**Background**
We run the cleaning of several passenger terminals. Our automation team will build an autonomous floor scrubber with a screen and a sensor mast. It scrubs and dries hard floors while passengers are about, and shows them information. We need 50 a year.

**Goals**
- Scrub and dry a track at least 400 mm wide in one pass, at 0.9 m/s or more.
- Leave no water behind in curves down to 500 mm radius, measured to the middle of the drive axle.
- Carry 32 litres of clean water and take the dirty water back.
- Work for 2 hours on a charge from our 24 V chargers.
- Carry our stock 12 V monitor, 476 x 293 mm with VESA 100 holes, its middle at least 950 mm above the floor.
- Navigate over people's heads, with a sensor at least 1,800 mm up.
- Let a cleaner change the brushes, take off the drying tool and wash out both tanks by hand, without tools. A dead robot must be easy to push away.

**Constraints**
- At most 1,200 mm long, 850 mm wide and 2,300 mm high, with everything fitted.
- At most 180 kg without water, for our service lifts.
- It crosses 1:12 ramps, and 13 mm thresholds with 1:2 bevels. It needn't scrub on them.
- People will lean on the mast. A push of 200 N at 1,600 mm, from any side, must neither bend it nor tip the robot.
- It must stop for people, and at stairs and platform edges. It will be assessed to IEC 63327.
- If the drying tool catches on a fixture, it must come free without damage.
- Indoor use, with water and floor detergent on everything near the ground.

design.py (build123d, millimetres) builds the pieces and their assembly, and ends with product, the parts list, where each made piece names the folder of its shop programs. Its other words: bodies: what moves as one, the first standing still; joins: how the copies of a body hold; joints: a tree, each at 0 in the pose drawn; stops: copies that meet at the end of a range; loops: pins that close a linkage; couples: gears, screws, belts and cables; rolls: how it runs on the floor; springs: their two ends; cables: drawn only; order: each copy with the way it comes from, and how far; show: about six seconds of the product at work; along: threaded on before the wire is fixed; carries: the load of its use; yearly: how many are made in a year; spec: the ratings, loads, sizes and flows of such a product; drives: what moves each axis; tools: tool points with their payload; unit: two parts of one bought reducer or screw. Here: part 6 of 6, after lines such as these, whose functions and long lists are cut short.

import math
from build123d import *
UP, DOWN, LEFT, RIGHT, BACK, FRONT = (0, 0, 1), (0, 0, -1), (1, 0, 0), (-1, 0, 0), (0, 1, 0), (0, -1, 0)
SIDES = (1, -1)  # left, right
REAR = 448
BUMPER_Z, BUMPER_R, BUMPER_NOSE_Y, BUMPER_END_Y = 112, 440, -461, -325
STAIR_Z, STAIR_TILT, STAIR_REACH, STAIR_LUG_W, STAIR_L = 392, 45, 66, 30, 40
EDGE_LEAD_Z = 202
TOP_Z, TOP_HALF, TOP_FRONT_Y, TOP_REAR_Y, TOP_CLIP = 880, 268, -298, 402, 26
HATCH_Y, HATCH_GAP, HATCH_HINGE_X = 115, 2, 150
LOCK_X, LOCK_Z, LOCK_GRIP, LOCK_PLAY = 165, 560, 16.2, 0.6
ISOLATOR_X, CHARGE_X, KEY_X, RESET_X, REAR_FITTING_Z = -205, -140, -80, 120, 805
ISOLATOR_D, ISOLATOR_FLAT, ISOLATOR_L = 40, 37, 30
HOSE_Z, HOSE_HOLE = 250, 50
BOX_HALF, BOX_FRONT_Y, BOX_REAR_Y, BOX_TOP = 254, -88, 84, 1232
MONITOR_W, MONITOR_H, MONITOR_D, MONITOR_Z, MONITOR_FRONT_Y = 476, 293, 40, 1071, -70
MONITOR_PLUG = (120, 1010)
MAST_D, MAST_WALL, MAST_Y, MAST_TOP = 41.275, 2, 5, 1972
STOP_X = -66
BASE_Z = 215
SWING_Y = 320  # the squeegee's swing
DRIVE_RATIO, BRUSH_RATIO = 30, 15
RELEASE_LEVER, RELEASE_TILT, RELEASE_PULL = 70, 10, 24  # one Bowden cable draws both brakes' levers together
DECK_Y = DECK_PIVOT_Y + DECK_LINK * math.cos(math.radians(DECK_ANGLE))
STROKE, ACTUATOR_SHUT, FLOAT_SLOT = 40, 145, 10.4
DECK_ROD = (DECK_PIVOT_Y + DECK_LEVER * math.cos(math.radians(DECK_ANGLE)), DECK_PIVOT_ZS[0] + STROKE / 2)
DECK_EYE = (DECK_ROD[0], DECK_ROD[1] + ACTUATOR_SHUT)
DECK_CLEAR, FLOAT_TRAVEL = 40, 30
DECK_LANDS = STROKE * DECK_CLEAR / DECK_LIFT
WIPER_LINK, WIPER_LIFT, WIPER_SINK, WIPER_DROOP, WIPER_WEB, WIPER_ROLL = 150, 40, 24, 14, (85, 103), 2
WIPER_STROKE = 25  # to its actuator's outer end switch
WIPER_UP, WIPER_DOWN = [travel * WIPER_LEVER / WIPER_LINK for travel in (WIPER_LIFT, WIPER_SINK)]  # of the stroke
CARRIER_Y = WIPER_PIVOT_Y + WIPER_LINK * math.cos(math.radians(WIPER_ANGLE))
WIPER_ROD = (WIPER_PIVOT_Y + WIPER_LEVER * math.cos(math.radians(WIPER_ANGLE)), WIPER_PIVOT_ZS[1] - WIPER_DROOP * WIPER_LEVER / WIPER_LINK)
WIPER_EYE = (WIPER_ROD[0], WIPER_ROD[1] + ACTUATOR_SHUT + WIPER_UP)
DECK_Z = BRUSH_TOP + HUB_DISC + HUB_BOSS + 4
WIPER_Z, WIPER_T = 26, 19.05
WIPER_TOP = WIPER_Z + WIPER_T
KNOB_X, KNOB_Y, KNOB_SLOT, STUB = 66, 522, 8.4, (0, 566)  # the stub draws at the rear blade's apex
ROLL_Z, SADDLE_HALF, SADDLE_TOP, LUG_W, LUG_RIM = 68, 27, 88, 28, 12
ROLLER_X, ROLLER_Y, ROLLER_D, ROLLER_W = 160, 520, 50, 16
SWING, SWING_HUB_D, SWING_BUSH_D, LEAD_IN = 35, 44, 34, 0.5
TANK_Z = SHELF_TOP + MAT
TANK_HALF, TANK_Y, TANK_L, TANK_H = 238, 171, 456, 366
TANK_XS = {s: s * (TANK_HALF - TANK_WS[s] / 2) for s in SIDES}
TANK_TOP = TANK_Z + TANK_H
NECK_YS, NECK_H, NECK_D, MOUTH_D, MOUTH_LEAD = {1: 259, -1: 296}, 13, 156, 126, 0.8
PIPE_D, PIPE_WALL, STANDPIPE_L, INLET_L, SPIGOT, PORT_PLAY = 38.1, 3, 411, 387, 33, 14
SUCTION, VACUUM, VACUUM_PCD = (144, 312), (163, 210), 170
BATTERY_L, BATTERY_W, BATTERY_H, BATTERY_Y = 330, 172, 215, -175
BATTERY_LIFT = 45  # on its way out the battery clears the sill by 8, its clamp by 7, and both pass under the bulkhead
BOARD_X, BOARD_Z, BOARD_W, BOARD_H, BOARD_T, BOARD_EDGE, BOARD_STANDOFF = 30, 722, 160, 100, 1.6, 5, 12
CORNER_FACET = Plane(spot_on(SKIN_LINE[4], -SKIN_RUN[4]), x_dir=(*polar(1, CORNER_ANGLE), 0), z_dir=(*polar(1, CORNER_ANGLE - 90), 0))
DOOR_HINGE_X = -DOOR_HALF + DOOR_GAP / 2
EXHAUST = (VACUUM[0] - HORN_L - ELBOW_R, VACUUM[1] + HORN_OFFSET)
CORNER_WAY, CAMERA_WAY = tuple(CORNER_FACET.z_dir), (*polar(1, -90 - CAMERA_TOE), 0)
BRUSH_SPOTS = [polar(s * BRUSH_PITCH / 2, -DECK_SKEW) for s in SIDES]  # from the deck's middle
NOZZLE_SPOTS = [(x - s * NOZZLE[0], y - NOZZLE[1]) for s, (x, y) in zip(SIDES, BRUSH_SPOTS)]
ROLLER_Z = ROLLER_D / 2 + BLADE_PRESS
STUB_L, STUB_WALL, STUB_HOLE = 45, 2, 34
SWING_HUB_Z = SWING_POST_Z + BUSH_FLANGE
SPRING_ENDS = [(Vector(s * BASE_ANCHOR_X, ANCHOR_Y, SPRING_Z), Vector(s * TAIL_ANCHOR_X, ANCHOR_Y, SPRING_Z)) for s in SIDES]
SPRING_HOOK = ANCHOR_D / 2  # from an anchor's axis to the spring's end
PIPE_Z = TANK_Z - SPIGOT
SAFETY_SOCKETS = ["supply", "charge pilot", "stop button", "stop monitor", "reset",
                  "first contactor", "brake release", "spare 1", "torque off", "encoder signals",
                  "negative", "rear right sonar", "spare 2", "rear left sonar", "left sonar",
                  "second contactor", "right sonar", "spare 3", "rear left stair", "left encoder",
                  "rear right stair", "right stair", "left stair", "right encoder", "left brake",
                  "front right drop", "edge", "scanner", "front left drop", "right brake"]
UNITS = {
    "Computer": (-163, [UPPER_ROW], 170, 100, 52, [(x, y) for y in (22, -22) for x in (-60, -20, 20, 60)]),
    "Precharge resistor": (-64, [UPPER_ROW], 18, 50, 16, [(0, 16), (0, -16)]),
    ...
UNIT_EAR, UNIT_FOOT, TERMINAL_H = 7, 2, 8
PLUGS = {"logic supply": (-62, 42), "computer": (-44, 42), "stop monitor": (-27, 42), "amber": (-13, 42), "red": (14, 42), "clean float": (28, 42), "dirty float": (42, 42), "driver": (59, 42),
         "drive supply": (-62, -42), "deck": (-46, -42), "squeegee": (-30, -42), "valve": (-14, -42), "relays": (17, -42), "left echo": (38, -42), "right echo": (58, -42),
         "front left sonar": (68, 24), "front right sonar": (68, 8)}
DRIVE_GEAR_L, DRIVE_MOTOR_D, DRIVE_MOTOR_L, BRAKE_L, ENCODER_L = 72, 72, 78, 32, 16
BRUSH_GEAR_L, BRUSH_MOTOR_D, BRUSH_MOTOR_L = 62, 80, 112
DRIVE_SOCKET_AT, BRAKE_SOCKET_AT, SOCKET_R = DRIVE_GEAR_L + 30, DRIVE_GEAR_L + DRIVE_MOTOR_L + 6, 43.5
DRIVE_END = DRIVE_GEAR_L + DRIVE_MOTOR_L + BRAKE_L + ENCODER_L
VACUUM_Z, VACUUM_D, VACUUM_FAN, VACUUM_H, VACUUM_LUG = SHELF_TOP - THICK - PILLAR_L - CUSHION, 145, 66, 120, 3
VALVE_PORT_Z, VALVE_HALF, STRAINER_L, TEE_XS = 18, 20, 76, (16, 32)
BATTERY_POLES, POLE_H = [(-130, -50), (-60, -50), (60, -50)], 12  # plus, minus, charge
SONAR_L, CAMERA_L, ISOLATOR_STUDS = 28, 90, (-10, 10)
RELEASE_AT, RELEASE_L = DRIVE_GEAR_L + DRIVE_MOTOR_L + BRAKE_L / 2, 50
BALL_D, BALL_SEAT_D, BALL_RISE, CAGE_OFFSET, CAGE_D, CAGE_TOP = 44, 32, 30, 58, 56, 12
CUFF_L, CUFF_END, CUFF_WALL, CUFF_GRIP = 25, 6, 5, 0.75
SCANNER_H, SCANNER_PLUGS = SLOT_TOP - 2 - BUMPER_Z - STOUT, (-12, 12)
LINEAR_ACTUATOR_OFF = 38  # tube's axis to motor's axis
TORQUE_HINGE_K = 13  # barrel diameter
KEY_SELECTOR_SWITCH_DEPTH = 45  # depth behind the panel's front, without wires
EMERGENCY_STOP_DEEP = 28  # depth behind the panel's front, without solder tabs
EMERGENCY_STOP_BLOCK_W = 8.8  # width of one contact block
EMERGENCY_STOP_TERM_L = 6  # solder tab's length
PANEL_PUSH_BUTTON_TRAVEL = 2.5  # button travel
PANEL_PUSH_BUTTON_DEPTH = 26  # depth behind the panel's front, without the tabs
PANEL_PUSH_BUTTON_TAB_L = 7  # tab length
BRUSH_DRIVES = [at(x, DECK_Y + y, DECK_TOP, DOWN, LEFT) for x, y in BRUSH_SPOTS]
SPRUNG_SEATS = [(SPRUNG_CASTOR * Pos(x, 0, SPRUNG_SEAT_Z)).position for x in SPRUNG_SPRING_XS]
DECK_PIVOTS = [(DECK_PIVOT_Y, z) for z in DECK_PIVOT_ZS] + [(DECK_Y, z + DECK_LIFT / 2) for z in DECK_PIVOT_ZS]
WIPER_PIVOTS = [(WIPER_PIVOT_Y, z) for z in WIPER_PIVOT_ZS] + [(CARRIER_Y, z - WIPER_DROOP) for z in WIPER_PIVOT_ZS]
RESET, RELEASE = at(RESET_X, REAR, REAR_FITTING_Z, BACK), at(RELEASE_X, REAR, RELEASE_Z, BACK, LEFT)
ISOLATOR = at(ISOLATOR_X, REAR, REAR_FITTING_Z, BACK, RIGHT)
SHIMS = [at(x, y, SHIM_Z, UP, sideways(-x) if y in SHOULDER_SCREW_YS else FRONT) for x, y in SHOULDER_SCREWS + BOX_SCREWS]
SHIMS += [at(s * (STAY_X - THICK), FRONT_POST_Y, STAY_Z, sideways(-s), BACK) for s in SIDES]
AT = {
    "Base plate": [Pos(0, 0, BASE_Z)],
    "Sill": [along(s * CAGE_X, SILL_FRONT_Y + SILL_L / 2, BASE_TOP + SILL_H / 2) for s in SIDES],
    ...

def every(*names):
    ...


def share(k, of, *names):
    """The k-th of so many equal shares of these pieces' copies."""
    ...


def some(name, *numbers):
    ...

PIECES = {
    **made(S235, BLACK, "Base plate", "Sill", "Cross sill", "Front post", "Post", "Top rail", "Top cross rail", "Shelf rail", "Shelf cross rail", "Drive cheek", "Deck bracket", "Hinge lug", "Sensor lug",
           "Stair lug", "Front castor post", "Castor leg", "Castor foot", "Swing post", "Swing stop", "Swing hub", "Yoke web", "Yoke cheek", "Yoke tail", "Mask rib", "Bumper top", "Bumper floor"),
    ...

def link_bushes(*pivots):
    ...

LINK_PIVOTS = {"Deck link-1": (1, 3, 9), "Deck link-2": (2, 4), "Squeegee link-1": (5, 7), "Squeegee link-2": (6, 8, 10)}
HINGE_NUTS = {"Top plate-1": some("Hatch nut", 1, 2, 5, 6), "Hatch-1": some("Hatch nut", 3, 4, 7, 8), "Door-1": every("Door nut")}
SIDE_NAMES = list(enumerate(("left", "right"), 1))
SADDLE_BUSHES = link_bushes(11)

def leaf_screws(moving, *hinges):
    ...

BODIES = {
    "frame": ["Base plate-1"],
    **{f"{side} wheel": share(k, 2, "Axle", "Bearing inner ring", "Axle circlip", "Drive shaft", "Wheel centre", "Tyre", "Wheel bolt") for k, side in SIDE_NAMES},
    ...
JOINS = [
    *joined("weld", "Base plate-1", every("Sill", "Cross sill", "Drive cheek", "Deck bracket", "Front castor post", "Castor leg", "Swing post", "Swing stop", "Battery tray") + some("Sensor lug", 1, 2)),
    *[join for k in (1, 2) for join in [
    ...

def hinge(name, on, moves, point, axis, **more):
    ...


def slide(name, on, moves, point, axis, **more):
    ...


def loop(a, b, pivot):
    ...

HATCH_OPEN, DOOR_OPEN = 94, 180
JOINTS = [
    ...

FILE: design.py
    {**slide("deck float", "frame", "deck actuator", (0, *DECK_EYE), UP, range=[0, FLOAT_TRAVEL], after={"deck lift": STROKE}, holds_by="load"), "type": "turn-slide", "about": list(LEFT)},
    slide("deck lift", "deck actuator", "deck rod", (0, *DECK_ROD), DOWN, range=[0, STROKE], after={"deck float.slide": 0}),
    hinge("deck lower link", "frame", "deck lower link", (0, *DECK_PIVOTS[0]), LEFT),
    hinge("deck upper link", "frame", "deck upper link", (0, *DECK_PIVOTS[1]), LEFT),
    hinge("deck level", "deck lower link", "deck", (0, *DECK_PIVOTS[2]), LEFT),
    *[hinge(name, "deck", name, drive.position, (0, 0, -s)) for s, drive, (_, side) in zip(SIDES, BRUSH_DRIVES, SIDE_NAMES) for name in (f"{side} brush", f"{side} brush rotor")],
    hinge("squeegee swing", "frame", "yoke", (0, SWING_Y, SWING_HUB_Z), UP, range=[-SWING, SWING]),
    {**slide("squeegee float", "yoke", "squeegee actuator", (0, *WIPER_EYE), UP, range=[0, WIPER_STROKE], after={"squeegee lift": -WIPER_DOWN}, holds_by="load"), "type": "turn-slide", "about": list(LEFT)},
    slide("squeegee lift", "squeegee actuator", "squeegee rod", (0, *WIPER_ROD), UP, range=[-WIPER_DOWN, WIPER_UP], after={"squeegee float.slide": 0}),
    hinge("squeegee lower link", "yoke", "squeegee lower link", (0, *WIPER_PIVOTS[0]), LEFT),
    hinge("squeegee upper link", "yoke", "squeegee upper link", (0, *WIPER_PIVOTS[1]), LEFT),
    hinge("squeegee level", "squeegee upper link", "carrier", (0, *WIPER_PIVOTS[3]), LEFT),
    hinge("squeegee roll", "carrier", "squeegee", (0, CARRIER_Y, ROLL_Z), FRONT, range=[-WIPER_ROLL, WIPER_ROLL], holds_by="load"),
    *[hinge(f"{side} roller", "squeegee", f"{side} roller", (s * (ROLLER_X + ROLLER_W), ROLLER_Y, ROLLER_Z), LEFT) for s, (_, side) in zip(SIDES, SIDE_NAMES)],
    slide("float ball", "frame", "float ball", AT["Float ball"][0].position, UP, range=[0, BALL_RISE], holds_by="load"),
    hinge("hatch", "frame", "hatch", (0, HATCH_Y, TOP_Z + TORQUE_HINGE_K / 2), LEFT, range=[0, HATCH_OPEN], holds_by=["Hinge pin-1", "Hinge moving leaf-1"]),
    hinge("lock", "door", "lock", (LOCK_X, REAR, LOCK_Z), BACK, range=[0, 90], holds_by=["Lock barrel-1", "Lock plug-1"]),
    hinge("door", "frame", "door", (DOOR_HINGE_X, REAR + TORQUE_HINGE_K / 2, LOCK_Z), UP, range=[0, DOOR_OPEN], after={"lock": 90}, holds_by=["Hinge pin-3", "Hinge moving leaf-3"]),
    hinge("key", "frame", "key", (KEY_X, REAR, REAR_FITTING_Z), BACK, range=[-90, 0], holds_by=["Key switch head-1", "Key switch lock-1"]),
    hinge("isolator", "frame", "isolator", ISOLATOR.position, BACK, range=[0, 90], holds_by=["Isolator body-1", "Isolator handle-1"]),
    slide("stop button", "frame", "stop button", (STOP_X, MAST_Y, BOX_TOP), DOWN, range=[0, 4], holds_by=["Stop body-1", "Stop head-1"]),
    slide("reset button", "frame", "reset button", RESET.position, FRONT, range=[0, PANEL_PUSH_BUTTON_TRAVEL], holds_by=["Reset body-1", "Reset button-1"]),
]


def put(copies, way=UP, travel=60, **more):
    return {"put": [copies] if isinstance(copies, str) else copies, "from": [round(v, 4) for v in way], "travel": travel, **more}


def by_path(copies, *moves):
    return {"put": [copies] if isinstance(copies, str) else copies, "path": [list(move) for move in moves]}


def axially(copies, travel=40, sense=1):
    """Steps that bring each copy in along its own z; those that come the same way share a step."""
    ways = {}
    for copy in copies:
        name, _, k = copy.rpartition("-")
        ways.setdefault(tuple(round(v * sense, 4) + 0 for v in Plane(AT[name][int(k) - 1]).z_dir), []).append(copy)
    return [put(same, way, travel) for way, same in ways.items()]


def shimmed(*numbers):
    return [put(f"Shim-{k}", Plane(SHIMS[k - 1]).x_dir, 20) for k in numbers]


def group(name, first, *steps):
    return {"group": name, "steps": [{"put": [first] if isinstance(first, str) else first}, *steps]}


def pinning(kind, *numbers):
    return [put(some(f"{kind} pin", *numbers), RIGHT, 90), *[put(f"{kind} clip-{k}", DOWN, 16) for k in numbers]]


def bushed(copy):
    return group(copy.lower(), copy, *axially(link_bushes(*LINK_PIVOTS[copy])))


def drive_module(k, out):
    inward = tuple(-v for v in out)
    return [
        group(f"drive module {k}", f"Bearing housing-{k}",
              *[put([f"Bearing inner ring-{n}", f"Bearing outer ring-{n}"], out) for n in (2 * k - 1, 2 * k)],
              put(f"Housing circlip-{k}", out), put(f"Lip seal-{k}", out), put(f"Axle-{k}", out), put(f"Axle circlip-{k}", inward),
              put(share(k, 2, "Drive gearbox", "Drive shaft", "Drive motor", "Drive rotor", "Drive brake", "Brake lever", "Drive encoder"), inward),
              put(share(k, 2, "Gearbox screw"), out, 70)),
        put(f"@drive module {k}", out, 290), put(share(k, 2, "Housing screw"), out, 80),
        put(share(k, 2, "Wheel centre", "Tyre"), out, 80), put(share(k, 2, "Wheel bolt"), out),
    ]


def hinges_on(*numbers):
    leaves = [copy for name in ("Hinge fixed leaf", "Hinge moving leaf", "Hinge pin") for copy in some(name, *numbers)]
    return axially(leaves) + axially(leaf_screws(True, *numbers))


ORDER = [
    # The frame is welded and coated.
    {"put": ["Base plate-1"]}, put(every("Drive cheek", "Front castor post", "Swing post", "Swing stop") + some("Sensor lug", 1, 2), DOWN), put(every("Deck bracket"), BACK, 40), put(every("Cross sill")), put(every("Sill")),
    put(some("Sensor lug", 3, 4)), put(every("Castor leg"), BACK), put(every("Castor foot"), DOWN), put("Battery tray-1"),
    put(every("Front post", "Post")), put("Shelf rail-1", LEFT), put("Shelf rail-2", RIGHT), put(every("Shelf cross rail")), put("Shelf-1"),
    put(every("Top rail")), put(every("Top cross rail")), put(every("Camera bracket", "Stair lug"), FRONT), put(every("Hose holder", "Hinge lug"), BACK),
    *axially(every("Rivet nut", "Sill plug", "Rail plug", "Base grommet")),
    *axially(every("Stair sensor") + some("Guard sonar", 3, 4), 45), *axially(some("Sonar nut", 7, 8), STAIR_L),
    # Valve and vacuum motor.
    group("water valve", "Water valve-1", *axially(every("Strainer", "Water tee"))), by_path("@water valve", (0, 0, 50), (-400, 0, 0)), *axially(every("Valve screw", "Base anchor")),
    put(every("Vacuum pillar"), DOWN, 30), *axially(every("Mount screw")), by_path(every("Vacuum motor", "Vacuum bush"), (0, 0, -7), (280, 0, 0)),
    *[by_path(copy, (0, 0, -22), way) for copy, way in zip(every("Vacuum screw"), ((-400, 0, 0), (200, 0, 0), (200, 0, 0)))],

    put("Vacuum cuff-1"), by_path("Exhaust elbow-1", (-12, 0, 0), (0, -130, 0), (0, 0, -200)),
    # The deck is built on the bench and pinned in from below.
    bushed("Deck link-1"), bushed("Deck link-2"),
    group("deck", "Deck plate-1", put(every("Deck ear")), put(every("Brush shroud"), DOWN), put(every("Splash strip"), DOWN), *axially(every("Nozzle")),
          put("@deck link-1", FRONT), put("@deck link-2", FRONT), *pinning("Pivot", 3, 4),
          put(share(1, 2, "Actuator housing", "Actuator motor", "Actuator rod"), UP, 150), by_path(some("Rod spacer", 1, 2), (0, 0, -30), (0, -130, 0)), *pinning("Lift", 1),
          put(every("Brush gearbox", "Brush shaft", "Brush motor", "Brush rotor")), *axially(every("Brush motor screw")),
          *[step for k in (1, 2) for step in (group(f"brush hub {k}", f"Brush hub-{k}", put(share(k, 2, "Hub magnet"), DOWN)), put(f"@brush hub {k}", DOWN))],
          *axially(every("Hub washer")), *axially(every("Hub screw"))),
    put("@deck", DOWN, 320), *[by_path(f"Eye spacer-{k}", (0, 30, 0), (s * 320, 0, 0)) for k, s in enumerate(SIDES, 1)], *pinning("Pivot", 9),
    *[step for k in (1, 2) for step in (by_path(f"Pivot pin-{k}", (-90, 0, 0), (0, 0, -280)), put(f"Pivot clip-{k}", DOWN, 16))],
    # The yoke with its links slides onto the swing post, and the castors follow.
    bushed("Squeegee link-1"), bushed("Squeegee link-2"),
    group("carrier", "Roll saddle-1", put(every("Carrier ear")), *axially(SADDLE_BUSHES), put("Carrier plate-1", DOWN), put("Lift pin-3", FRONT, 90), put("Lift clip-3", UP, 16)),
    group("yoke", "Yoke web-1", put("Swing hub-1"), put(every("Yoke cheek")), put("Yoke tail-1"), *axially(every("Swing bush", "Tail anchor")),
          put("@squeegee link-1", BACK), put("@squeegee link-2", BACK), *pinning("Pivot", 5, 6), put("@carrier", BACK), *pinning("Pivot", 7, 8),
          put(share(2, 2, "Actuator housing", "Actuator motor", "Actuator rod"), UP, 190), put(some("Rod spacer", 3, 4), DOWN, 90), *pinning("Lift", 2),
          put(some("Eye spacer", 3, 4)), *pinning("Pivot", 10)),
    put("@yoke", DOWN, 260), put(every("Castor seat", "Swing washer"), DOWN), *axially(every("Seat screw")),
    put(every("Castor plate", "Castor fork", "Castor wheel"), DOWN), put(every("Front castor plate", "Front castor fork", "Front castor arm", "Front castor wheel", "Front castor spring"), DOWN),
    *[by_path(some("Castor screw", *numbers), (0, 0, -14), (s * 330, 0, 0)) for s, numbers in zip(SIDES, ((1, 2), (3, 4)))],
    *[by_path(some("Castor screw", *numbers), (0, 0, -14), (s * 14, 0, 0), (0, 0, -80)) for s, numbers in zip(SIDES, ((5, 7, 9, 11), (6, 8, 10, 12)))],
    *[by_path(f"Centring spring-{k}", (0, 0, -30), (s * 300, 0, 0)) for k, s in enumerate(SIDES, 1)],
    # Drives.
    *drive_module(1, LEFT), *drive_module(2, RIGHT), put("Drive guard-1", DOWN, 150), *axially(every("Guard screw"), 15),
    # Tanks.
    by_path("Tank mat-1", (0, 0, 5), (520, 0, 0)),
    group("dirty tank", "Dirty tank-1", put(every("Standpipe", "Inlet pipe", "Drain stub"), DOWN, STANDPIPE_L)),
    group("clean tank", "Clean tank-1", put("Outlet stub-1", DOWN)),
    by_path("@dirty tank", (0, 0, SPIGOT + 1), (320, 0, 0)), by_path("@clean tank", (0, 0, SPIGOT + 1), (-320, 0, 0)),
    {"put": every("Tank strap"), "in_place": "tied"}, put(every("Float seal"), UP, 20), put(every("Full switch", "Empty switch"), UP, 350), group("basket", "Debris basket-1", put("Return bend-1")), put("@basket", UP, 140),
    put(every("Intake screen", "Float ball"), UP, 130), group("dome", "Dome lid-1", put("Lid gasket-1", DOWN)), put("@dome", UP, 90), put("Tank lid-1", UP, 90),
    by_path("Tap-1", (0, 0, -20), (0, 140, 0)), by_path("Drain cap-1", (0, 0, 10), (-55, 0, 0), (0, 0, -100), (0, 60, 0)),
    by_path("Suction cuff-1", (0, 0, -30), (0, 180, 0)), by_path("Drain cuff-1", (0, 0, -30), (120, 0, 0)), by_path("Drain clamp-1", (0, 0, -30), (120, 0, 0)),
    # Electronics, then the battery, whose way on the right no lead crosses.
    group("bulkhead", "Bulkhead-1", *axially(every("Unit nut")), *axially(every("Standoff"), sense=-1), put(every(*UNITS, "Control board"), FRONT), *axially(every("Unit screw", "Board screw"))),
    by_path("@bulkhead", (0, -5, 0), (560, 0, 0)), *[by_path(share(k, 2, "Bulkhead screw"), (0, -80, 0), (s * 80, 0, 0)) for k, s in enumerate(SIDES, 1)],
    *axially(every("Depth camera")), *axially(every("Camera screw"), 12),
    group("battery clamp", "Battery clamp-1", put(every("Battery pad"), DOWN, 10)), group("battery", "Battery-1", put("@battery clamp", UP, 230)),
    by_path("@battery", (0, 0, BATTERY_LIFT), (-500, 0, 0)), *axially(every("Clamp screw")),
    # Rear panel, top plate, display box and mast.
    group("door", "Door-1", *axially(HINGE_NUTS["Door-1"]), put("Lock barrel-1", BACK), put("Lock nut-1", FRONT)),
    group("rear panel", "Rear panel-1", put("Door keeper-1", FRONT), *axially(some("Guard sonar", 1, 2) + every("Hose grommet", "Isolator body", "Isolator handle", "Charge socket", "Reset body", "Reset button", "Release sleeve", "Release knob"), 60),
          *axially(some("Sonar nut", 5, 6) + every("Isolator nut", "Socket nut", "Socket cap", "Release nut"), 60), put("Reset nut-1", FRONT),
          put(every("Key switch head", "Key switch lock"), BACK), put("Key switch nut-1", FRONT), put("Key switch contacts-1", FRONT),
          put("@door", BACK), *hinges_on(3, 4), put("Lock plug-1", FRONT)),
    put("@rear panel", BACK, 80), *axially(every("Rear screw") + leaf_screws(False, 3, 4)), *shimmed(7, 8), *axially(some("Panel screw", 7, 8)),
    group("top plate", "Top plate-1", *axially(HINGE_NUTS["Top plate-1"]), put("Mast grommet-1")),
    put(some("Shim", 9, 10, 11, 12)), put(every("Box spacer")), put("@top plate"),
    group("box", "Box shell-1", put(every("Back nut"), FRONT, 200), put("Box wall-1", FRONT, 90), put("Box floor-1", DOWN), put("Box grommet-1", UP, 15),
          put(every("Mast collar"), BACK, 130), *axially(every("Collar screw"), 90),
          put(every("Red beacon base", "Red lens", "Amber beacon base", "Amber lens")), *axially(every("Beacon nut"), 20), put(every("Stop body", "Stop head")), put("Stop nut-1", DOWN), put("Stop contacts-1", DOWN)),
    put("@box"), *[by_path(some("Box screw", k, k + 1), (0, 0, 42), (0, y, 0)) for k, y in ((1, -120), (3, 120))],
    put(every("Monitor", "Screen"), FRONT, 90), *axially(every("Monitor screw")),
    put("Mast-1", UP, 360), *axially(every("Pinch screw"), 100),
    by_path("Box back-1", (0, 0, 15), (0, 100, 0)), *axially(every("Back screw"), 15), put("Mast head-1"), *axially(every("Head set screw")),
    group("lidar", "Head cover-1", put("Lidar-1"), *axially(every("Lidar screw"))), put("@lidar"), *axially(every("Cover screw")),
    # Mask, bumper and side panels go on last, and come off for service with the rest in place.
    group("mask", "Mask-1", put(every("Mask rib", "Mask stay"), BACK), put("Hood-1"), put("Sensor window-1", tuple(-CORNER_FACET.z_dir)), put("Sensor window-2", (CORNER_WAY[0], -CORNER_WAY[1], 0)),
          *[put(f"{side.title()} frame-1", (s * CORNER_WAY[0], CORNER_WAY[1], 0)) for (_, side), s in zip(SIDE_NAMES, SIDES)]),
    put("@mask", FRONT, 220), *shimmed(13, 14), *axially(every("Stay screw")),
    group("bumper", "Bumper face-1", put("Bumper floor-1", BACK), put("Bumper top-1", BACK), put("Scanner-1", BACK, 100), *axially(every("Scanner screw", "Drop sensor"), 20),
          *axially(every("Sonar")), *axially(some("Sonar nut", 1, 2, 3, 4)), put("Safety edge-1", FRONT, 160)),
    put("@bumper", FRONT, 160), *axially(every("Bumper screw"), 120),
    *[step for (k, side), out in zip(SIDE_NAMES, (LEFT, RIGHT)) for step in (
        group(f"{side} panel", f"{side.title()} panel-1", put(share(k, 2, "Panel nut")), put([f"{side.title()} belt-1", f"Edging-{k}"], out)),
        put(f"@{side} panel", out, 140), put(f"{side.title()} skirt-1", out, 140))],
    *shimmed(*range(1, 7)), *axially(some("Panel screw", *range(1, 7)) + every("Skirt screw")),
    group("hatch", "Hatch-1", *axially(HINGE_NUTS["Hatch-1"])), put("@hatch"), *hinges_on(1, 2), *axially(leaf_screws(False, 1, 2)),
    # Squeegee and brushes.
    group("squeegee", "Squeegee body-1", put(every("Suction stub", "Roller arm")), put("Front blade-1", FRONT), put("Front strap-1", FRONT),
          *[by_path(copy, (0, 4, 0), (0, 0, -60)) for copy in ("Rear blade-1", "Rear strap-1")], *axially(every("Blade screw"), 20),
          *axially(every("Roller stud", "Support roller"), 25), *[by_path(f"Roller nut-{k}", (-s * 12, 0, 0), (0, 0, -40)) for k, s in enumerate(SIDES, 1)]),
    put("@squeegee", BACK, 160), put(every("Star knob", "Knob stud"), UP, 20), by_path("Suction cuff-2", (0, 0, 30), (0, 80, 0)), put(every("Brush back", "Bristles"), DOWN, 38),
]

# ---------------------------------------------------------------- Cables and hoses

# The harness is bundled and tied to posts and rails; each lead is drawn on a way of its own, without the ties
CABLE_BEND = 3.6  # diameters
RED_LEAD, BLACK_LEAD, GREY_LEAD, HOSE = "red rubber", "black rubber", "grey rubber", "dark grey plastic"


def outlet(name, k, point, way, body="frame"):
    """Where a lead leaves a copy: its body, and the point and way out given on the piece."""
    plane = Plane(AT[name][k - 1])
    spot = plane.from_local_coords(point)
    return body, spot, plane.from_local_coords(Vector(point) + Vector(way)) - spot


def port(name, k, copy=1):
    return outlet(name, copy, (*UNITS[name][5][k - 1], UNITS[name][4] + TERMINAL_H), UP)


def safety(name):
    return port("Safety controller", SAFETY_SOCKETS.index(name) + 1)


def plug(name):
    return outlet("Control board", 1, (*PLUGS[name], BOARD_T), UP)


def corners_of(start, steps, end):
    """Each step moves on to the x, y or z that it gives, or level with the end in those that it names; the last corner lies on the end's axis."""
    corners = [start[1]]
    for step in steps:
        now, goal = [dict(zip("xyz", p)) for p in (corners[-1], end[1])]
        corners.append(Vector(*{**now, **({axis: goal[axis] for axis in step} if isinstance(step, str) else step)}.values()))
    last = end[1] + end[2] * (corners[-1] - end[1]).dot(end[2])
    return corners + [last] * ((last - corners[-1]).length > 0.01) + [end[1]]


def rounded(corners, r):
    """Points and headings along a line whose corners are rounded by r."""
    ways = [(b - a).normalized() for a, b in zip(corners, corners[1:])]
    points = [(corners[0], ways[0])]
    for corner, a, b in zip(corners[1:], ways, ways[1:]):
        half = math.radians(a.get_angle(b)) / 2
        back = r * math.tan(half)
        points += [(corner - a * back, a), (corner + (b - a).normalized() * (r / math.cos(half) - r), (a + b).normalized()), (corner + b * back, b)]
    return points + [(corners[-1], ways[-1])]


def tied(x, y, z, way, body="frame"):
    """A point where a cable is tied down; it comes there along way."""
    return body, Vector(x, y, z), -Vector(way).normalized()


def lead(d, finish, start, *steps, to, loop=None, then=None, pulled=None, bend=CABLE_BEND):
    """A cable from an outlet to another, or to a tie. From there it hangs free in a loop to a moving body: to its tie, if any, and its outlet; then straight on to one more. A Bowden wire begins where it is pulled."""
    through = [pulled] * bool(pulled) + [(start[0], *point) for point in rounded(corners_of(start, steps, to), bend * d)]
    if loop:
        *tie, end = loop
        run = rounded(corners_of(end, (), *tie), bend * d) if tie else [end[1:]]
        through += [(end[0], spot, -way) for spot, way in run[::-1]]
    if then:
        through.append((then[0], then[1], -then[2]))
    return {"d": d, "finish": finish, "through": [[body, [round(v, 2) for v in spot], [round(v, 3) for v in way]] for body, spot, way in through]}


def over(end, reach, z, way):
    """The tie of a lead that leaves this outlet plumb, turns at the height z, and runs on along way."""
    return tied(*(Vector(end[1].X, end[1].Y, z) + Vector(way).normalized() * reach), way, end[0])


POLES = [outlet("Battery", 1, (*p, BATTERY_H + POLE_H), UP) for p in BATTERY_POLES]
DRIVE_SOCKETS = [outlet("Drive motor", k, (SOCKET_R, 0, -DRIVE_SOCKET_AT), LEFT) for k in (1, 2)]
BRAKE_SOCKETS = [outlet("Drive brake", k, (SOCKET_R, 0, -BRAKE_SOCKET_AT), LEFT) for k in (1, 2)]
ENCODER_SOCKETS = [outlet("Drive encoder", k, (SOCKET_R, 0, ENCODER_L / 2 - DRIVE_END), LEFT) for k in (1, 2)]
BRUSH_SOCKETS = [outlet("Brush motor", k, (0, 0, -BRUSH_GEAR_L - BRUSH_MOTOR_L - TERMINAL_H), DOWN, "deck") for k in (1, 2)]
BRUSH_LEADS = [x for x, _ in BRUSH_SPOTS]
ACTUATOR_GLANDS = [outlet("Actuator housing", k, (-0.9 * LINEAR_ACTUATOR_OFF, 0, -6), DOWN, f"{name} actuator") for k, name in enumerate(("deck", "squeegee"), 1)]
VACUUM_SOCKET = outlet("Vacuum motor", 1, (-52, 0, 30 - VACUUM_H), RIGHT)
VALVE_SOCKET = outlet("Water valve", 1, (0, 0, 72 + TERMINAL_H), UP)
FLOAT_SOCKETS = [outlet(name, 1, (0, 0, 6 + TERMINAL_H), UP) for name in ("Full switch", "Empty switch")]
CAMERA_SOCKETS = [outlet("Depth camera", k, (CAMERA_L / 2 + TERMINAL_H, 0, 12), LEFT) for k in (1, 2)]
SONAR_SOCKETS, GUARD_SOCKETS = [[outlet(name, k, (0, 0, -SONAR_L), DOWN) for k in (1, 2, 3, 4)] for name in ("Sonar", "Guard sonar")]
STAIR_SOCKETS = [outlet("Stair sensor", k, (0, 0, -STAIR_L), DOWN) for k in (1, 2, 3, 4)]
ISOLATOR_TERMINALS = [outlet("Isolator body", 1, (x, 0, -ISOLATOR_L - TERMINAL_H), DOWN) for x in ISOLATOR_STUDS]
DROP_SOCKETS = [outlet("Drop sensor", k, (0, 0, 22), UP) for k in (1, 2)]
BEACON_SOCKETS = [outlet(f"{colour} beacon base", 1, (0, 0, -14), DOWN) for colour in ("Red", "Amber")]
SCANNER_SOCKETS = [outlet("Scanner", 1, (x, 28 + TERMINAL_H, 20), BACK) for x in SCANNER_PLUGS]  # data, field outputs
LIDAR_SOCKET = outlet("Lidar", 1, (0, 0, -6), DOWN)
EDGE_LEAD = outlet("Safety edge", 1, (0, BUMPER_NOSE_Y, EDGE_LEAD_Z), BACK)
MONITOR_SOCKET = outlet("Monitor", 1, (MONITOR_PLUG[0], MONITOR_PLUG[1] - MONITOR_Z, -MONITOR_D), DOWN)
STOP_TABS = outlet("Stop contacts", 1, (EMERGENCY_STOP_BLOCK_W / 2, 6.7, -EMERGENCY_STOP_DEEP - EMERGENCY_STOP_TERM_L), DOWN)
KEY_TERMINALS = [outlet("Key switch contacts", 1, (x, y, -KEY_SELECTOR_SWITCH_DEPTH), DOWN) for x, y in ((-10, 0), (10, 8), (10, -8))]  # first contact; second contact in, out
RESET_TABS = outlet("Reset body", 1, (0, 0, -PANEL_PUSH_BUTTON_DEPTH - PANEL_PUSH_BUTTON_TAB_L), DOWN)
RELEASE_END, RELEASE_SWITCH = outlet("Release sleeve", 1, (0, 0, -RELEASE_L), DOWN), outlet("Release sleeve", 1, (0, -8, 14 - RELEASE_L), FRONT)
RELEASE_ROD = outlet("Release knob", 1, (0, 0, 10 - RELEASE_L), DOWN, "brake release")
LEVER_EYES = [outlet("Brake lever", k, (RELEASE_LEVER, 0, 0), way, f"{side} brake lever") for (k, side), way in zip(SIDE_NAMES, (DOWN, UP))]
CHARGE_TERMINALS, CHARGE_PILOT = [outlet("Charge socket", 1, (0, y, -30), DOWN) for y in (-3, 7)]
NOZZLES = [outlet("Nozzle", k, (0, 0, 22), UP, "deck") for k in (1, 2)]
TEE_MOUTHS = [outlet("Water tee", 1, (22, 0, z), LEFT) for z in TEE_XS[::-1]]
SUCTION_MOUTHS = [outlet("Suction cuff", k, (0, 0, CUFF_END), UP, body) for k, body in ((1, "frame"), (2, "squeegee"))]

# Rails
#   24 V battery: 25.6 V 60 Ah, with the 100 A main fuse at its plus pole and the isolator on the rear panel in its minus lead, 16 mm2; charged through the rear socket and its own fused port, 30 A.
#   24 V logic: main fuse's tap, 15 A, to the logic fuses: 7.5 A to the converter, 5 A through the key's second contact to the safety controller, 1.5 mm2.
#     The key's first contact starts the converter. With the key off the safety controller is dead, the contactors open, and nothing draws.
#   24 V drives: through two contactors in series, 100 A, to the fuse block: traction driver 40 A and relay module 60 A, 2 x 10 mm2; control board 7.5 A, 2 x 0.75 mm2.
#     The first closes 0.2 s before the second, and charges the driver through the resistor across the second. Neither closes until both mirror contacts report them open.
#   12 V: converter, 7.5 A to the computer (which feeds monitor, scanner, lidar and, by USB, cameras and inertial unit) and 2 A to the board's logic.
#   5 V: made on the control board, 1 A, for its controller, the front sonars and float switches.
# Loads
#   Drive motors, 30 A peak: traction driver, 3 x 2.5 mm2. Brakes, 0.5 A: two switched poles of the safety controller each, 2 x 0.5 mm2.
#   Encoders: fed and read by the safety controller, which passes their signals on to the driver, 8 x 0.14 mm2.
#   Brush motors, 22 A peak, and vacuum motor, 12 A: relay module with a fuse for each (25, 25 and 20 A), 2 x 2.5 mm2.
#   Lift actuators, 2.5 A: the board's two bridges, 2 x 0.75 mm2. Water valve, beacons and relay coils: the board's switches behind resettable fuses, 2 x 0.25 mm2.
#   Safety controller: it feeds the drop and stair sensors and the guard sonars, 4 x 0.25 mm2. At every stop it takes the driver's torque off on two channels and cuts the brakes' current itself.
#     The stop button, the charging socket's pilot, the brake release and any fault open both contactors too; after these, the edge, or a drop or stair sensor it waits for the reset button.
#     The scanner and the guard sonars stop only the wheels: the vacuum runs on, and the stop monitor, a potential-free contact, tells the board to stop water and brushes.
#     From the encoders it selects the scanner's field: 500 above 0.2 m/s, 60 below. At rest it frees the wheels again, for the ways and speeds whose fields are clear, so the robot creeps on, turns or backs away.
#     In reverse and in turns under 450 it holds the rear corners to 0.2 m/s, and the guard sonars stop it for a person 150 from a flank or 300 from the rear panel, which the squeegee trails by 147.
CABLES = [
    # Battery and distribution.
    lead(8, RED_LEAD, POLES[0], dict(z=557), to=port("Main fuse", 1)),
    lead(8, RED_LEAD, port("Main fuse", 3), dict(y=-186), to=port("Contactor", 1)),
    lead(8, RED_LEAD, port("Contactor", 2), dict(y=-204), dict(x=-129, z=565), to=port("Contactor", 1, 2)),
    lead(8, RED_LEAD, port("Contactor", 2, 2), dict(y=-186), dict(x=-37, z=527), to=port("Fuse block", 7)),
    lead(8, BLACK_LEAD, POLES[1], dict(z=569), dict(x=-280), dict(z=834), dict(y=341), dict(y=380, z=799), dict(x=-247), to=ISOLATOR_TERMINALS[1]),
    lead(8, BLACK_LEAD, port("Fuse block", 1), dict(y=-154), dict(z=761), dict(x=-266), dict(z=834), dict(y=348), dict(y=380, z=828), dict(x=-227), to=ISOLATOR_TERMINALS[0]),
    lead(9, BLACK_LEAD, POLES[2], dict(z=513), dict(y=-139), dict(x=-289), dict(z=844), dict(y=343), dict(y=376, z=816), to=CHARGE_TERMINALS),
    lead(9, BLACK_LEAD, port("Fuse block", 9), dict(y=-170), to=port("Traction driver", 4)),
    lead(9, BLACK_LEAD, port("Fuse block", 3), dict(y=-164), to=port("Relay module", 4)),
    lead(4, RED_LEAD, port("Contactor", 3, 2), dict(y=-173), dict(z=600), to=port("Precharge resistor", 1)),
    lead(4, RED_LEAD, port("Contactor", 4, 2), dict(y=-174), dict(z=591), to=port("Precharge resistor", 2)),
    lead(4, RED_LEAD, port("Main fuse", 2), dict(y=-136), dict(x=-214, z=590), to=port("Logic fuses", 4)),
    lead(4, BLACK_LEAD, port("Fuse block", 4), dict(y=-160), dict(z=639), "x", to=port("Logic fuses", 2)),
    lead(5, BLACK_LEAD, port("Logic fuses", 1), dict(y=-142), dict(z=717), to=port("Converter", 3)),
    lead(5, BLACK_LEAD, port("Fuse block", 2), dict(y=-144), to=plug("drive supply")),
    lead(5, BLACK_LEAD, port("Converter", 1), dict(y=-162), to=port("Computer", 4)),
    lead(4, BLACK_LEAD, port("Converter", 4), dict(y=-138), dict(x=49, z=733), to=plug("logic supply")),
    lead(4, GREY_LEAD, port("Converter", 2), dict(y=-138), dict(x=264), dict(z=834), dict(y=357), dict(y=374, z=819), to=KEY_TERMINALS[0]),
    # Safety circuit.
    lead(4, RED_LEAD, port("Logic fuses", 3), dict(y=-137), dict(x=-273), dict(z=834), dict(y=357), dict(y=373, z=821), to=KEY_TERMINALS[1]),
    lead(4, RED_LEAD, safety("supply"), dict(y=-186), dict(x=-269), dict(z=840), dict(y=369), dict(y=388, z=823), dict(x=-119), to=KEY_TERMINALS[2]),
    lead(4, BLACK_LEAD, port("Logic fuses", 6), dict(y=-193), to=safety("negative")),
    lead(4, GREY_LEAD, safety("first contactor"), dict(y=-186), to=port("Contactor", 5)),
    lead(4, GREY_LEAD, safety("second contactor"), dict(y=-186), to=port("Contactor", 5, 2)),
    lead(4, GREY_LEAD, safety("torque off"), dict(y=-197), dict(z=561), to=port("Traction driver", 5)),
    lead(4, GREY_LEAD, safety("stop monitor"), dict(y=-195), dict(x=-45, z=762), to=plug("stop monitor")),
    lead(4, GREY_LEAD, safety("reset"), dict(y=-186), dict(x=264), dict(z=839), dict(y=382), dict(z=810), to=RESET_TABS),
    lead(4, GREY_LEAD, safety("charge pilot"), dict(y=-191), dict(x=-264), dict(z=844), dict(y=400), dict(z=814), to=CHARGE_PILOT),
    lead(5, GREY_LEAD, safety("stop button"), dict(y=-190), dict(x=85, z=814), dict(y=18), dict(z=1084), dict(x=0, y=36), to=STOP_TABS),
    lead(4, GREY_LEAD, safety("edge"), dict(y=-240), dict(x=-58, z=507), dict(y=-321), "z", to=EDGE_LEAD),
    lead(4, GREY_LEAD, safety("scanner"), dict(y=-326), dict(x=-59, z=520), "z", to=SCANNER_SOCKETS[1]),
    lead(4, GREY_LEAD, safety("left stair"), dict(y=-213), dict(x=220, z=541), dict(y=-297), dict(z=479), to=STAIR_SOCKETS[0]),
    lead(4, GREY_LEAD, safety("right stair"), dict(y=-297), dict(x=-88, z=479), to=STAIR_SOCKETS[1]),
    lead(4, GREY_LEAD, safety("front left drop"), dict(y=-209), dict(x=75, z=531), dict(y=-327), dict(z=188), to=DROP_SOCKETS[0]),
    lead(4, GREY_LEAD, safety("front right drop"), dict(y=-327), dict(x=-79, z=511), dict(z=156), to=DROP_SOCKETS[1]),
    lead(4, GREY_LEAD, safety("rear left stair"), dict(y=-195), dict(x=264), dict(z=272), dict(y=364), to=STAIR_SOCKETS[2]),
    lead(4, GREY_LEAD, safety("rear right stair"), dict(y=-186), dict(x=-153, z=506), dict(x=-266), dict(y=-84), dict(z=277), dict(y=358), to=STAIR_SOCKETS[3]),
    lead(4, GREY_LEAD, safety("rear left sonar"), dict(y=-187), dict(x=264), dict(z=302), dict(y=405), to=GUARD_SOCKETS[0]),
    lead(4, GREY_LEAD, safety("rear right sonar"), dict(y=-195), dict(x=-266), dict(y=-64), dict(z=302), dict(y=380), to=GUARD_SOCKETS[1]),
    lead(4, GREY_LEAD, safety("left sonar"), dict(y=-189), dict(z=617), dict(x=269), dict(z=284), dict(y=380), dict(x=190, y=433), "z", to=GUARD_SOCKETS[2]),
    lead(4, GREY_LEAD, safety("right sonar"), dict(y=-187), dict(x=-266), dict(y=-72), dict(z=282), dict(y=384), dict(x=-190, y=433), "z", to=GUARD_SOCKETS[3]),
    lead(4, GREY_LEAD, safety("brake release"), dict(y=-198), dict(x=-278), dict(y=-78), dict(z=352), "y", to=RELEASE_SWITCH),
    lead(5, BLACK_LEAD, RELEASE_END, dict(y=372), dict(x=-167, z=284), "y", "x", to=tied(-120, -30, 212, DOWN), loop=[LEVER_EYES[1]], then=LEVER_EYES[0], pulled=RELEASE_ROD),  # Bowden cable: its sheath hangs in a free bow and bears on the right lever, its wire pulls the left one
    # Motors.
    lead(8, BLACK_LEAD, port("Traction driver", 6), dict(y=-158), dict(x=232, z=519), dict(z=367), dict(x=186, y=-110, z=289), dict(z=179), to=DRIVE_SOCKETS[0]),
    lead(8, BLACK_LEAD, port("Traction driver", 3), dict(y=-167), dict(x=227, z=573), dict(z=298), dict(x=189, y=-120, z=235), dict(z=192), to=DRIVE_SOCKETS[1]),
    lead(4, BLACK_LEAD, safety("left brake"), dict(y=-186), dict(x=202, z=543), dict(z=373), dict(x=202, y=-103, z=370), dict(z=203), "x", to=BRAKE_SOCKETS[0]),
    lead(4, BLACK_LEAD, safety("right brake"), dict(y=-202), dict(x=202, z=526), dict(z=338), dict(x=203, y=-115, z=244), dict(z=159), "x", to=BRAKE_SOCKETS[1]),
    lead(5, GREY_LEAD, safety("left encoder"), dict(y=-190), dict(x=211, z=560), dict(z=340), dict(x=198, y=-113, z=251), dict(z=170), "x", to=ENCODER_SOCKETS[0]),
    lead(5, GREY_LEAD, safety("right encoder"), dict(y=-203), dict(x=215), dict(z=346), dict(x=204, y=-110, z=246), dict(z=163), "x", to=ENCODER_SOCKETS[1]),
    lead(5, GREY_LEAD, safety("encoder signals"), dict(y=-190), to=port("Traction driver", 1)),
    lead(8, BLACK_LEAD, port("Relay module", 6), dict(y=-160), dict(z=620), dict(x=222), "z", dict(y=22), dict(x=163, y=24), to=VACUUM_SOCKET),
    lead(7, BLACK_LEAD, port("Relay module", 2), dict(y=-157), dict(x=213, z=506), dict(z=376), dict(y=-65), to=tied(BRUSH_LEADS[0], -10, 310, BACK), loop=[over(BRUSH_SOCKETS[0], 32, 339, FRONT), BRUSH_SOCKETS[0]]),
    lead(7, BLACK_LEAD, port("Relay module", 5), dict(y=-168), dict(x=213, z=500), dict(z=306), dict(y=-81), to=tied(BRUSH_LEADS[1], -10, 310, BACK), loop=[over(BRUSH_SOCKETS[1], 32, 339, FRONT), BRUSH_SOCKETS[1]]),
    lead(5, BLACK_LEAD, plug("deck"), dict(y=-121), dict(z=519), dict(x=204), "z", "y", to=tied(110, 0, 378, RIGHT), loop=[over(ACTUATOR_GLANDS[0], 24, 370, (1, -1, 0)), ACTUATOR_GLANDS[0]]),
    lead(5, BLACK_LEAD, plug("squeegee"), dict(y=-125), dict(z=633), dict(x=220), "z", dict(y=-44), dict(x=-170), "y", to=tied(-70, 265, 364, LEFT), loop=[over(ACTUATOR_GLANDS[1], 40, 354, FRONT), ACTUATOR_GLANDS[1]]),
    lead(4, BLACK_LEAD, plug("valve"), dict(y=-134), dict(x=210, z=506), dict(z=384), dict(y=-74), dict(x=-165), "y", to=VALVE_SOCKET),
    lead(4, GREY_LEAD, plug("driver"), dict(y=-149), to=port("Traction driver", 2)),
    lead(4, GREY_LEAD, plug("relays"), dict(y=-146), to=port("Relay module", 1)),
    # Computer and sensors.
    lead(4, GREY_LEAD, port("Computer", 8), dict(y=-183), to=plug("computer")),
    lead(4, GREY_LEAD, port("Computer", 3), dict(y=-161), dict(x=-127, z=733), to=port("Inertial unit", 1)),
    lead(7, BLACK_LEAD, port("Computer", 1), dict(y=-169), dict(x=93), dict(z=827), dict(y=11), dict(z=935), dict(x=120, y=10, z=965), "z", to=MONITOR_SOCKET),
    lead(5, GREY_LEAD, port("Computer", 2), dict(y=-162), dict(z=817), to=LIDAR_SOCKET),
    lead(5, GREY_LEAD, port("Computer", 7), dict(y=-334), dict(z=657), to=CAMERA_SOCKETS[0]),
    lead(5, GREY_LEAD, port("Computer", 5), dict(y=-319), dict(z=613), to=CAMERA_SOCKETS[1]),
    lead(5, GREY_LEAD, port("Computer", 6), dict(y=-332), dict(x=-68, z=573), "z", to=SCANNER_SOCKETS[0]),
    lead(4, BLACK_LEAD, plug("red"), dict(y=-115), dict(x=105, z=826), dict(y=17), dict(z=1079), to=BEACON_SOCKETS[0]),
    lead(4, BLACK_LEAD, plug("amber"), dict(y=-110), dict(z=819), dict(x=90), dict(y=19), dict(z=1117), dict(x=0, y=36), to=BEACON_SOCKETS[1]),
    lead(4, GREY_LEAD, plug("dirty float"), dict(y=-110), dict(z=809), "x", to=FLOAT_SOCKETS[0]),
    lead(4, GREY_LEAD, plug("clean float"), dict(y=-110), dict(z=809), to=FLOAT_SOCKETS[1]),
    lead(4, GREY_LEAD, plug("front left sonar"), dict(y=-124), dict(x=82, z=719), dict(y=-316), dict(z=196), to=SONAR_SOCKETS[0]),
    lead(4, GREY_LEAD, plug("front right sonar"), dict(y=-314), dict(x=-81, z=722), dict(z=196), to=SONAR_SOCKETS[1]),
    lead(4, GREY_LEAD, plug("left echo"), dict(y=-153), dict(x=76, z=500), dict(y=-309), dict(z=196), to=SONAR_SOCKETS[2]),
    lead(4, GREY_LEAD, plug("right echo"), dict(y=-309), dict(x=-76, z=673), dict(z=194), to=SONAR_SOCKETS[3]),
    # Water, suction and drain.
    lead(12, HOSE, outlet("Tap", 1, (0, 0, -54), DOWN), dict(z=299), dict(x=-184, y=297, z=263), to=outlet("Strainer", 1, (0, 0, STRAINER_L), UP)),
    lead(8, HOSE, TEE_MOUTHS[0], to=over(TEE_MOUTHS[0], 32, 292, (1, -0.9, 0)), loop=[over(NOZZLES[0], 32, 317, BACK), NOZZLES[0]]),
    lead(8, HOSE, TEE_MOUTHS[1], to=over(TEE_MOUTHS[1], 32, 292, (-1, -0.9, 0)), loop=[over(NOZZLES[1], 32, 317, BACK), NOZZLES[1]]),
    lead(PIPE_D, HOSE, SUCTION_MOUTHS[0], to=over(SUCTION_MOUTHS[0], REAR + 4 - SUCTION[1], HOSE_Z, BACK), loop=[SUCTION_MOUTHS[1]], bend=3.2),  # a stretch hose
    lead(24, HOSE, outlet("Drain cuff", 1, (0, 0, CUFF_END), UP), dict(z=286), dict(x=222, y=220), to=outlet("Drain cap", 1, (0, 0, -40), DOWN)),
]


product = {
    "name": "Autonomous floor scrubber with display box and sensor mast",
    "yearly": 50,
    "pieces": PIECES,
    "bodies": BODIES,
    "joins": JOINS,
    "joints": JOINTS,
    "loops": [loop("deck upper link", "deck", DECK_PIVOTS[3]), loop("deck rod", "deck lower link", DECK_ROD),
              loop("squeegee lower link", "carrier", WIPER_PIVOTS[2]), loop("squeegee rod", "squeegee upper link", WIPER_ROD)],
    "couples": [{"follows": f"{side} {kind.lower()} rotor", "drive": f"{side} {driven}", "ratio": ratio, "between": [f"{kind} rotor-{k}", f"{kind} shaft-{k}"], "unit": True}
                for kind, driven, ratio in (("Drive", "wheel", DRIVE_RATIO), ("Brush", "brush", BRUSH_RATIO)) for k, side in SIDE_NAMES]
    + [{"follows": f"{side} brake lever", "drive": "brake release", "ratio": RELEASE_TILT / RELEASE_PULL, "cable": True} for _, side in SIDE_NAMES],
    "stops": [{"joint": "squeegee swing", "at": s * SWING, "between": ["Yoke tail-1", f"Swing stop-{k}"]} for k, s in enumerate(SIDES, 1)]
    + [{"joint": "squeegee roll", "at": s * WIPER_ROLL, "between": ["Carrier plate-1", f"Carrier ear-{k}"]} for k, s in enumerate(SIDES, 1)],
    "springs": [{"copy": f"Centring spring-{k}", "from": ["frame", list(a + (b - a).normalized() * SPRING_HOOK)], "to": ["yoke", list(b - (b - a).normalized() * SPRING_HOOK)]} for k, (a, b) in enumerate(SPRING_ENDS, 1)]
    + [{"copy": "Front castor spring-1", "from": ["front castor arm", list(SPRUNG_SEATS[0])], "to": ["front castor", list(SPRUNG_SEATS[1])]}],
    "drives": [
        *[{"joint": f"{side} wheel", "by": [f"Drive motor-{k}", f"Drive rotor-{k}"], "rated": 20, "peak": 45, "speed": 600, "brake": True} for k, side in SIDE_NAMES],
        *[{"joint": f"{side} brush", "by": [f"Brush motor-{k}", f"Brush rotor-{k}"], "rated": 8, "peak": 16, "speed": 1200} for k, side in SIDE_NAMES],
        # The actuators have no brake of their own: their screws lock themselves
        *[{"joint": f"{name} lift", "by": [f"Actuator housing-{k}", f"Actuator rod-{k}"], "rated": 1000, "peak": 1000, "speed": 8, "brake": True} for k, name in enumerate(("deck", "squeegee"), 1)],
    ],
    "rolls": {"along": list(FRONT), "wheels": [[f"{side} {wheel}", f"{piece}-{k}"] for wheel, piece in (("wheel", "Tyre"), ("castor wheel", "Castor wheel")) for k, side in SIDE_NAMES] + [["front castor wheel", "Front castor wheel-1"]]},
    "tools": [{"on": "Clean tank-1", "at": [TANK_XS[-1], TANK_Y, TANK_Z + TANK_H / 2], "payload_kg": 32}],
    "carries": [{"on": ["Clean tank-1"], "newtons": 320}],
    "cables": CABLES,
    "order": ORDER,
    "show": [
        {"move": {"deck lift": DECK_LANDS, "deck float.slide": 0}, "seconds": 0.7},
        {"move": {"deck lift": STROKE, "deck float.slide": STROKE - DECK_LANDS, "squeegee lift": -WIPER_DOWN, "squeegee float.slide": WIPER_DOWN}, "seconds": 0.4},
        {"move": {"roll": 700, "left brush": 1440, "right brush": 1440, "squeegee swing": 20}, "seconds": 2, "steady": True},
        {"move": {"roll": 1200, "left brush": 2520, "right brush": 2520, "squeegee swing": -20}, "seconds": 1.5, "steady": True},
        {"move": {"deck lift": DECK_LANDS, "deck float.slide": 0, "squeegee lift": 0, "squeegee float.slide": 0, "squeegee swing": 0}, "seconds": 0.4},
        {"move": {"deck lift": 0, "deck float.slide": 0, "squeegee lift": WIPER_UP, "squeegee float.slide": 0}, "seconds": 0.7},
        {"move": {"hatch": 85}, "seconds": 1},
    ],
    # It draws 630 W at work: vacuum 280, brushes 186, traction 80, electronics and brakes 84; nine tenths of 1536 Wh last 2.2 hours.
    "spec": {"grams": 140000, "volts": 24, "watts": 630, "run_hours": 2, "mates": [["Box wall-1", "VESA 100"]],
             "loads": [{"on": "Mast-1", "newtons": 200, "way": list(BACK), "at": [0, MAST_Y, 1600]}, {"in": "Dirty tank-1", "bar": 0.1}],
             # The air's way is given on both sides of the suction hose, which is among the cables
             "flows": [{"of": "water", "bar": 0.06, "in": [TANK_XS[-1], NECK_YS[-1], TANK_TOP], "out": [NOZZLE_SPOTS[0][0], DECK_Y + NOZZLE_SPOTS[0][1], DECK_Z - 2], "bore": 4},
                       {"of": "air", "bar": 0.1, "in": [*STUB, WIPER_Z + 2], "out": [*STUB, WIPER_TOP + STUB_L], "bore": 20},
                       {"of": "air", "bar": 0.1, "in": [*SUCTION, PIPE_Z], "out": [*EXHAUST, BASE_Z + 2], "open": {"float ball": 0}, "shut": {"float ball": BALL_RISE}, "bore": 20}]},
}
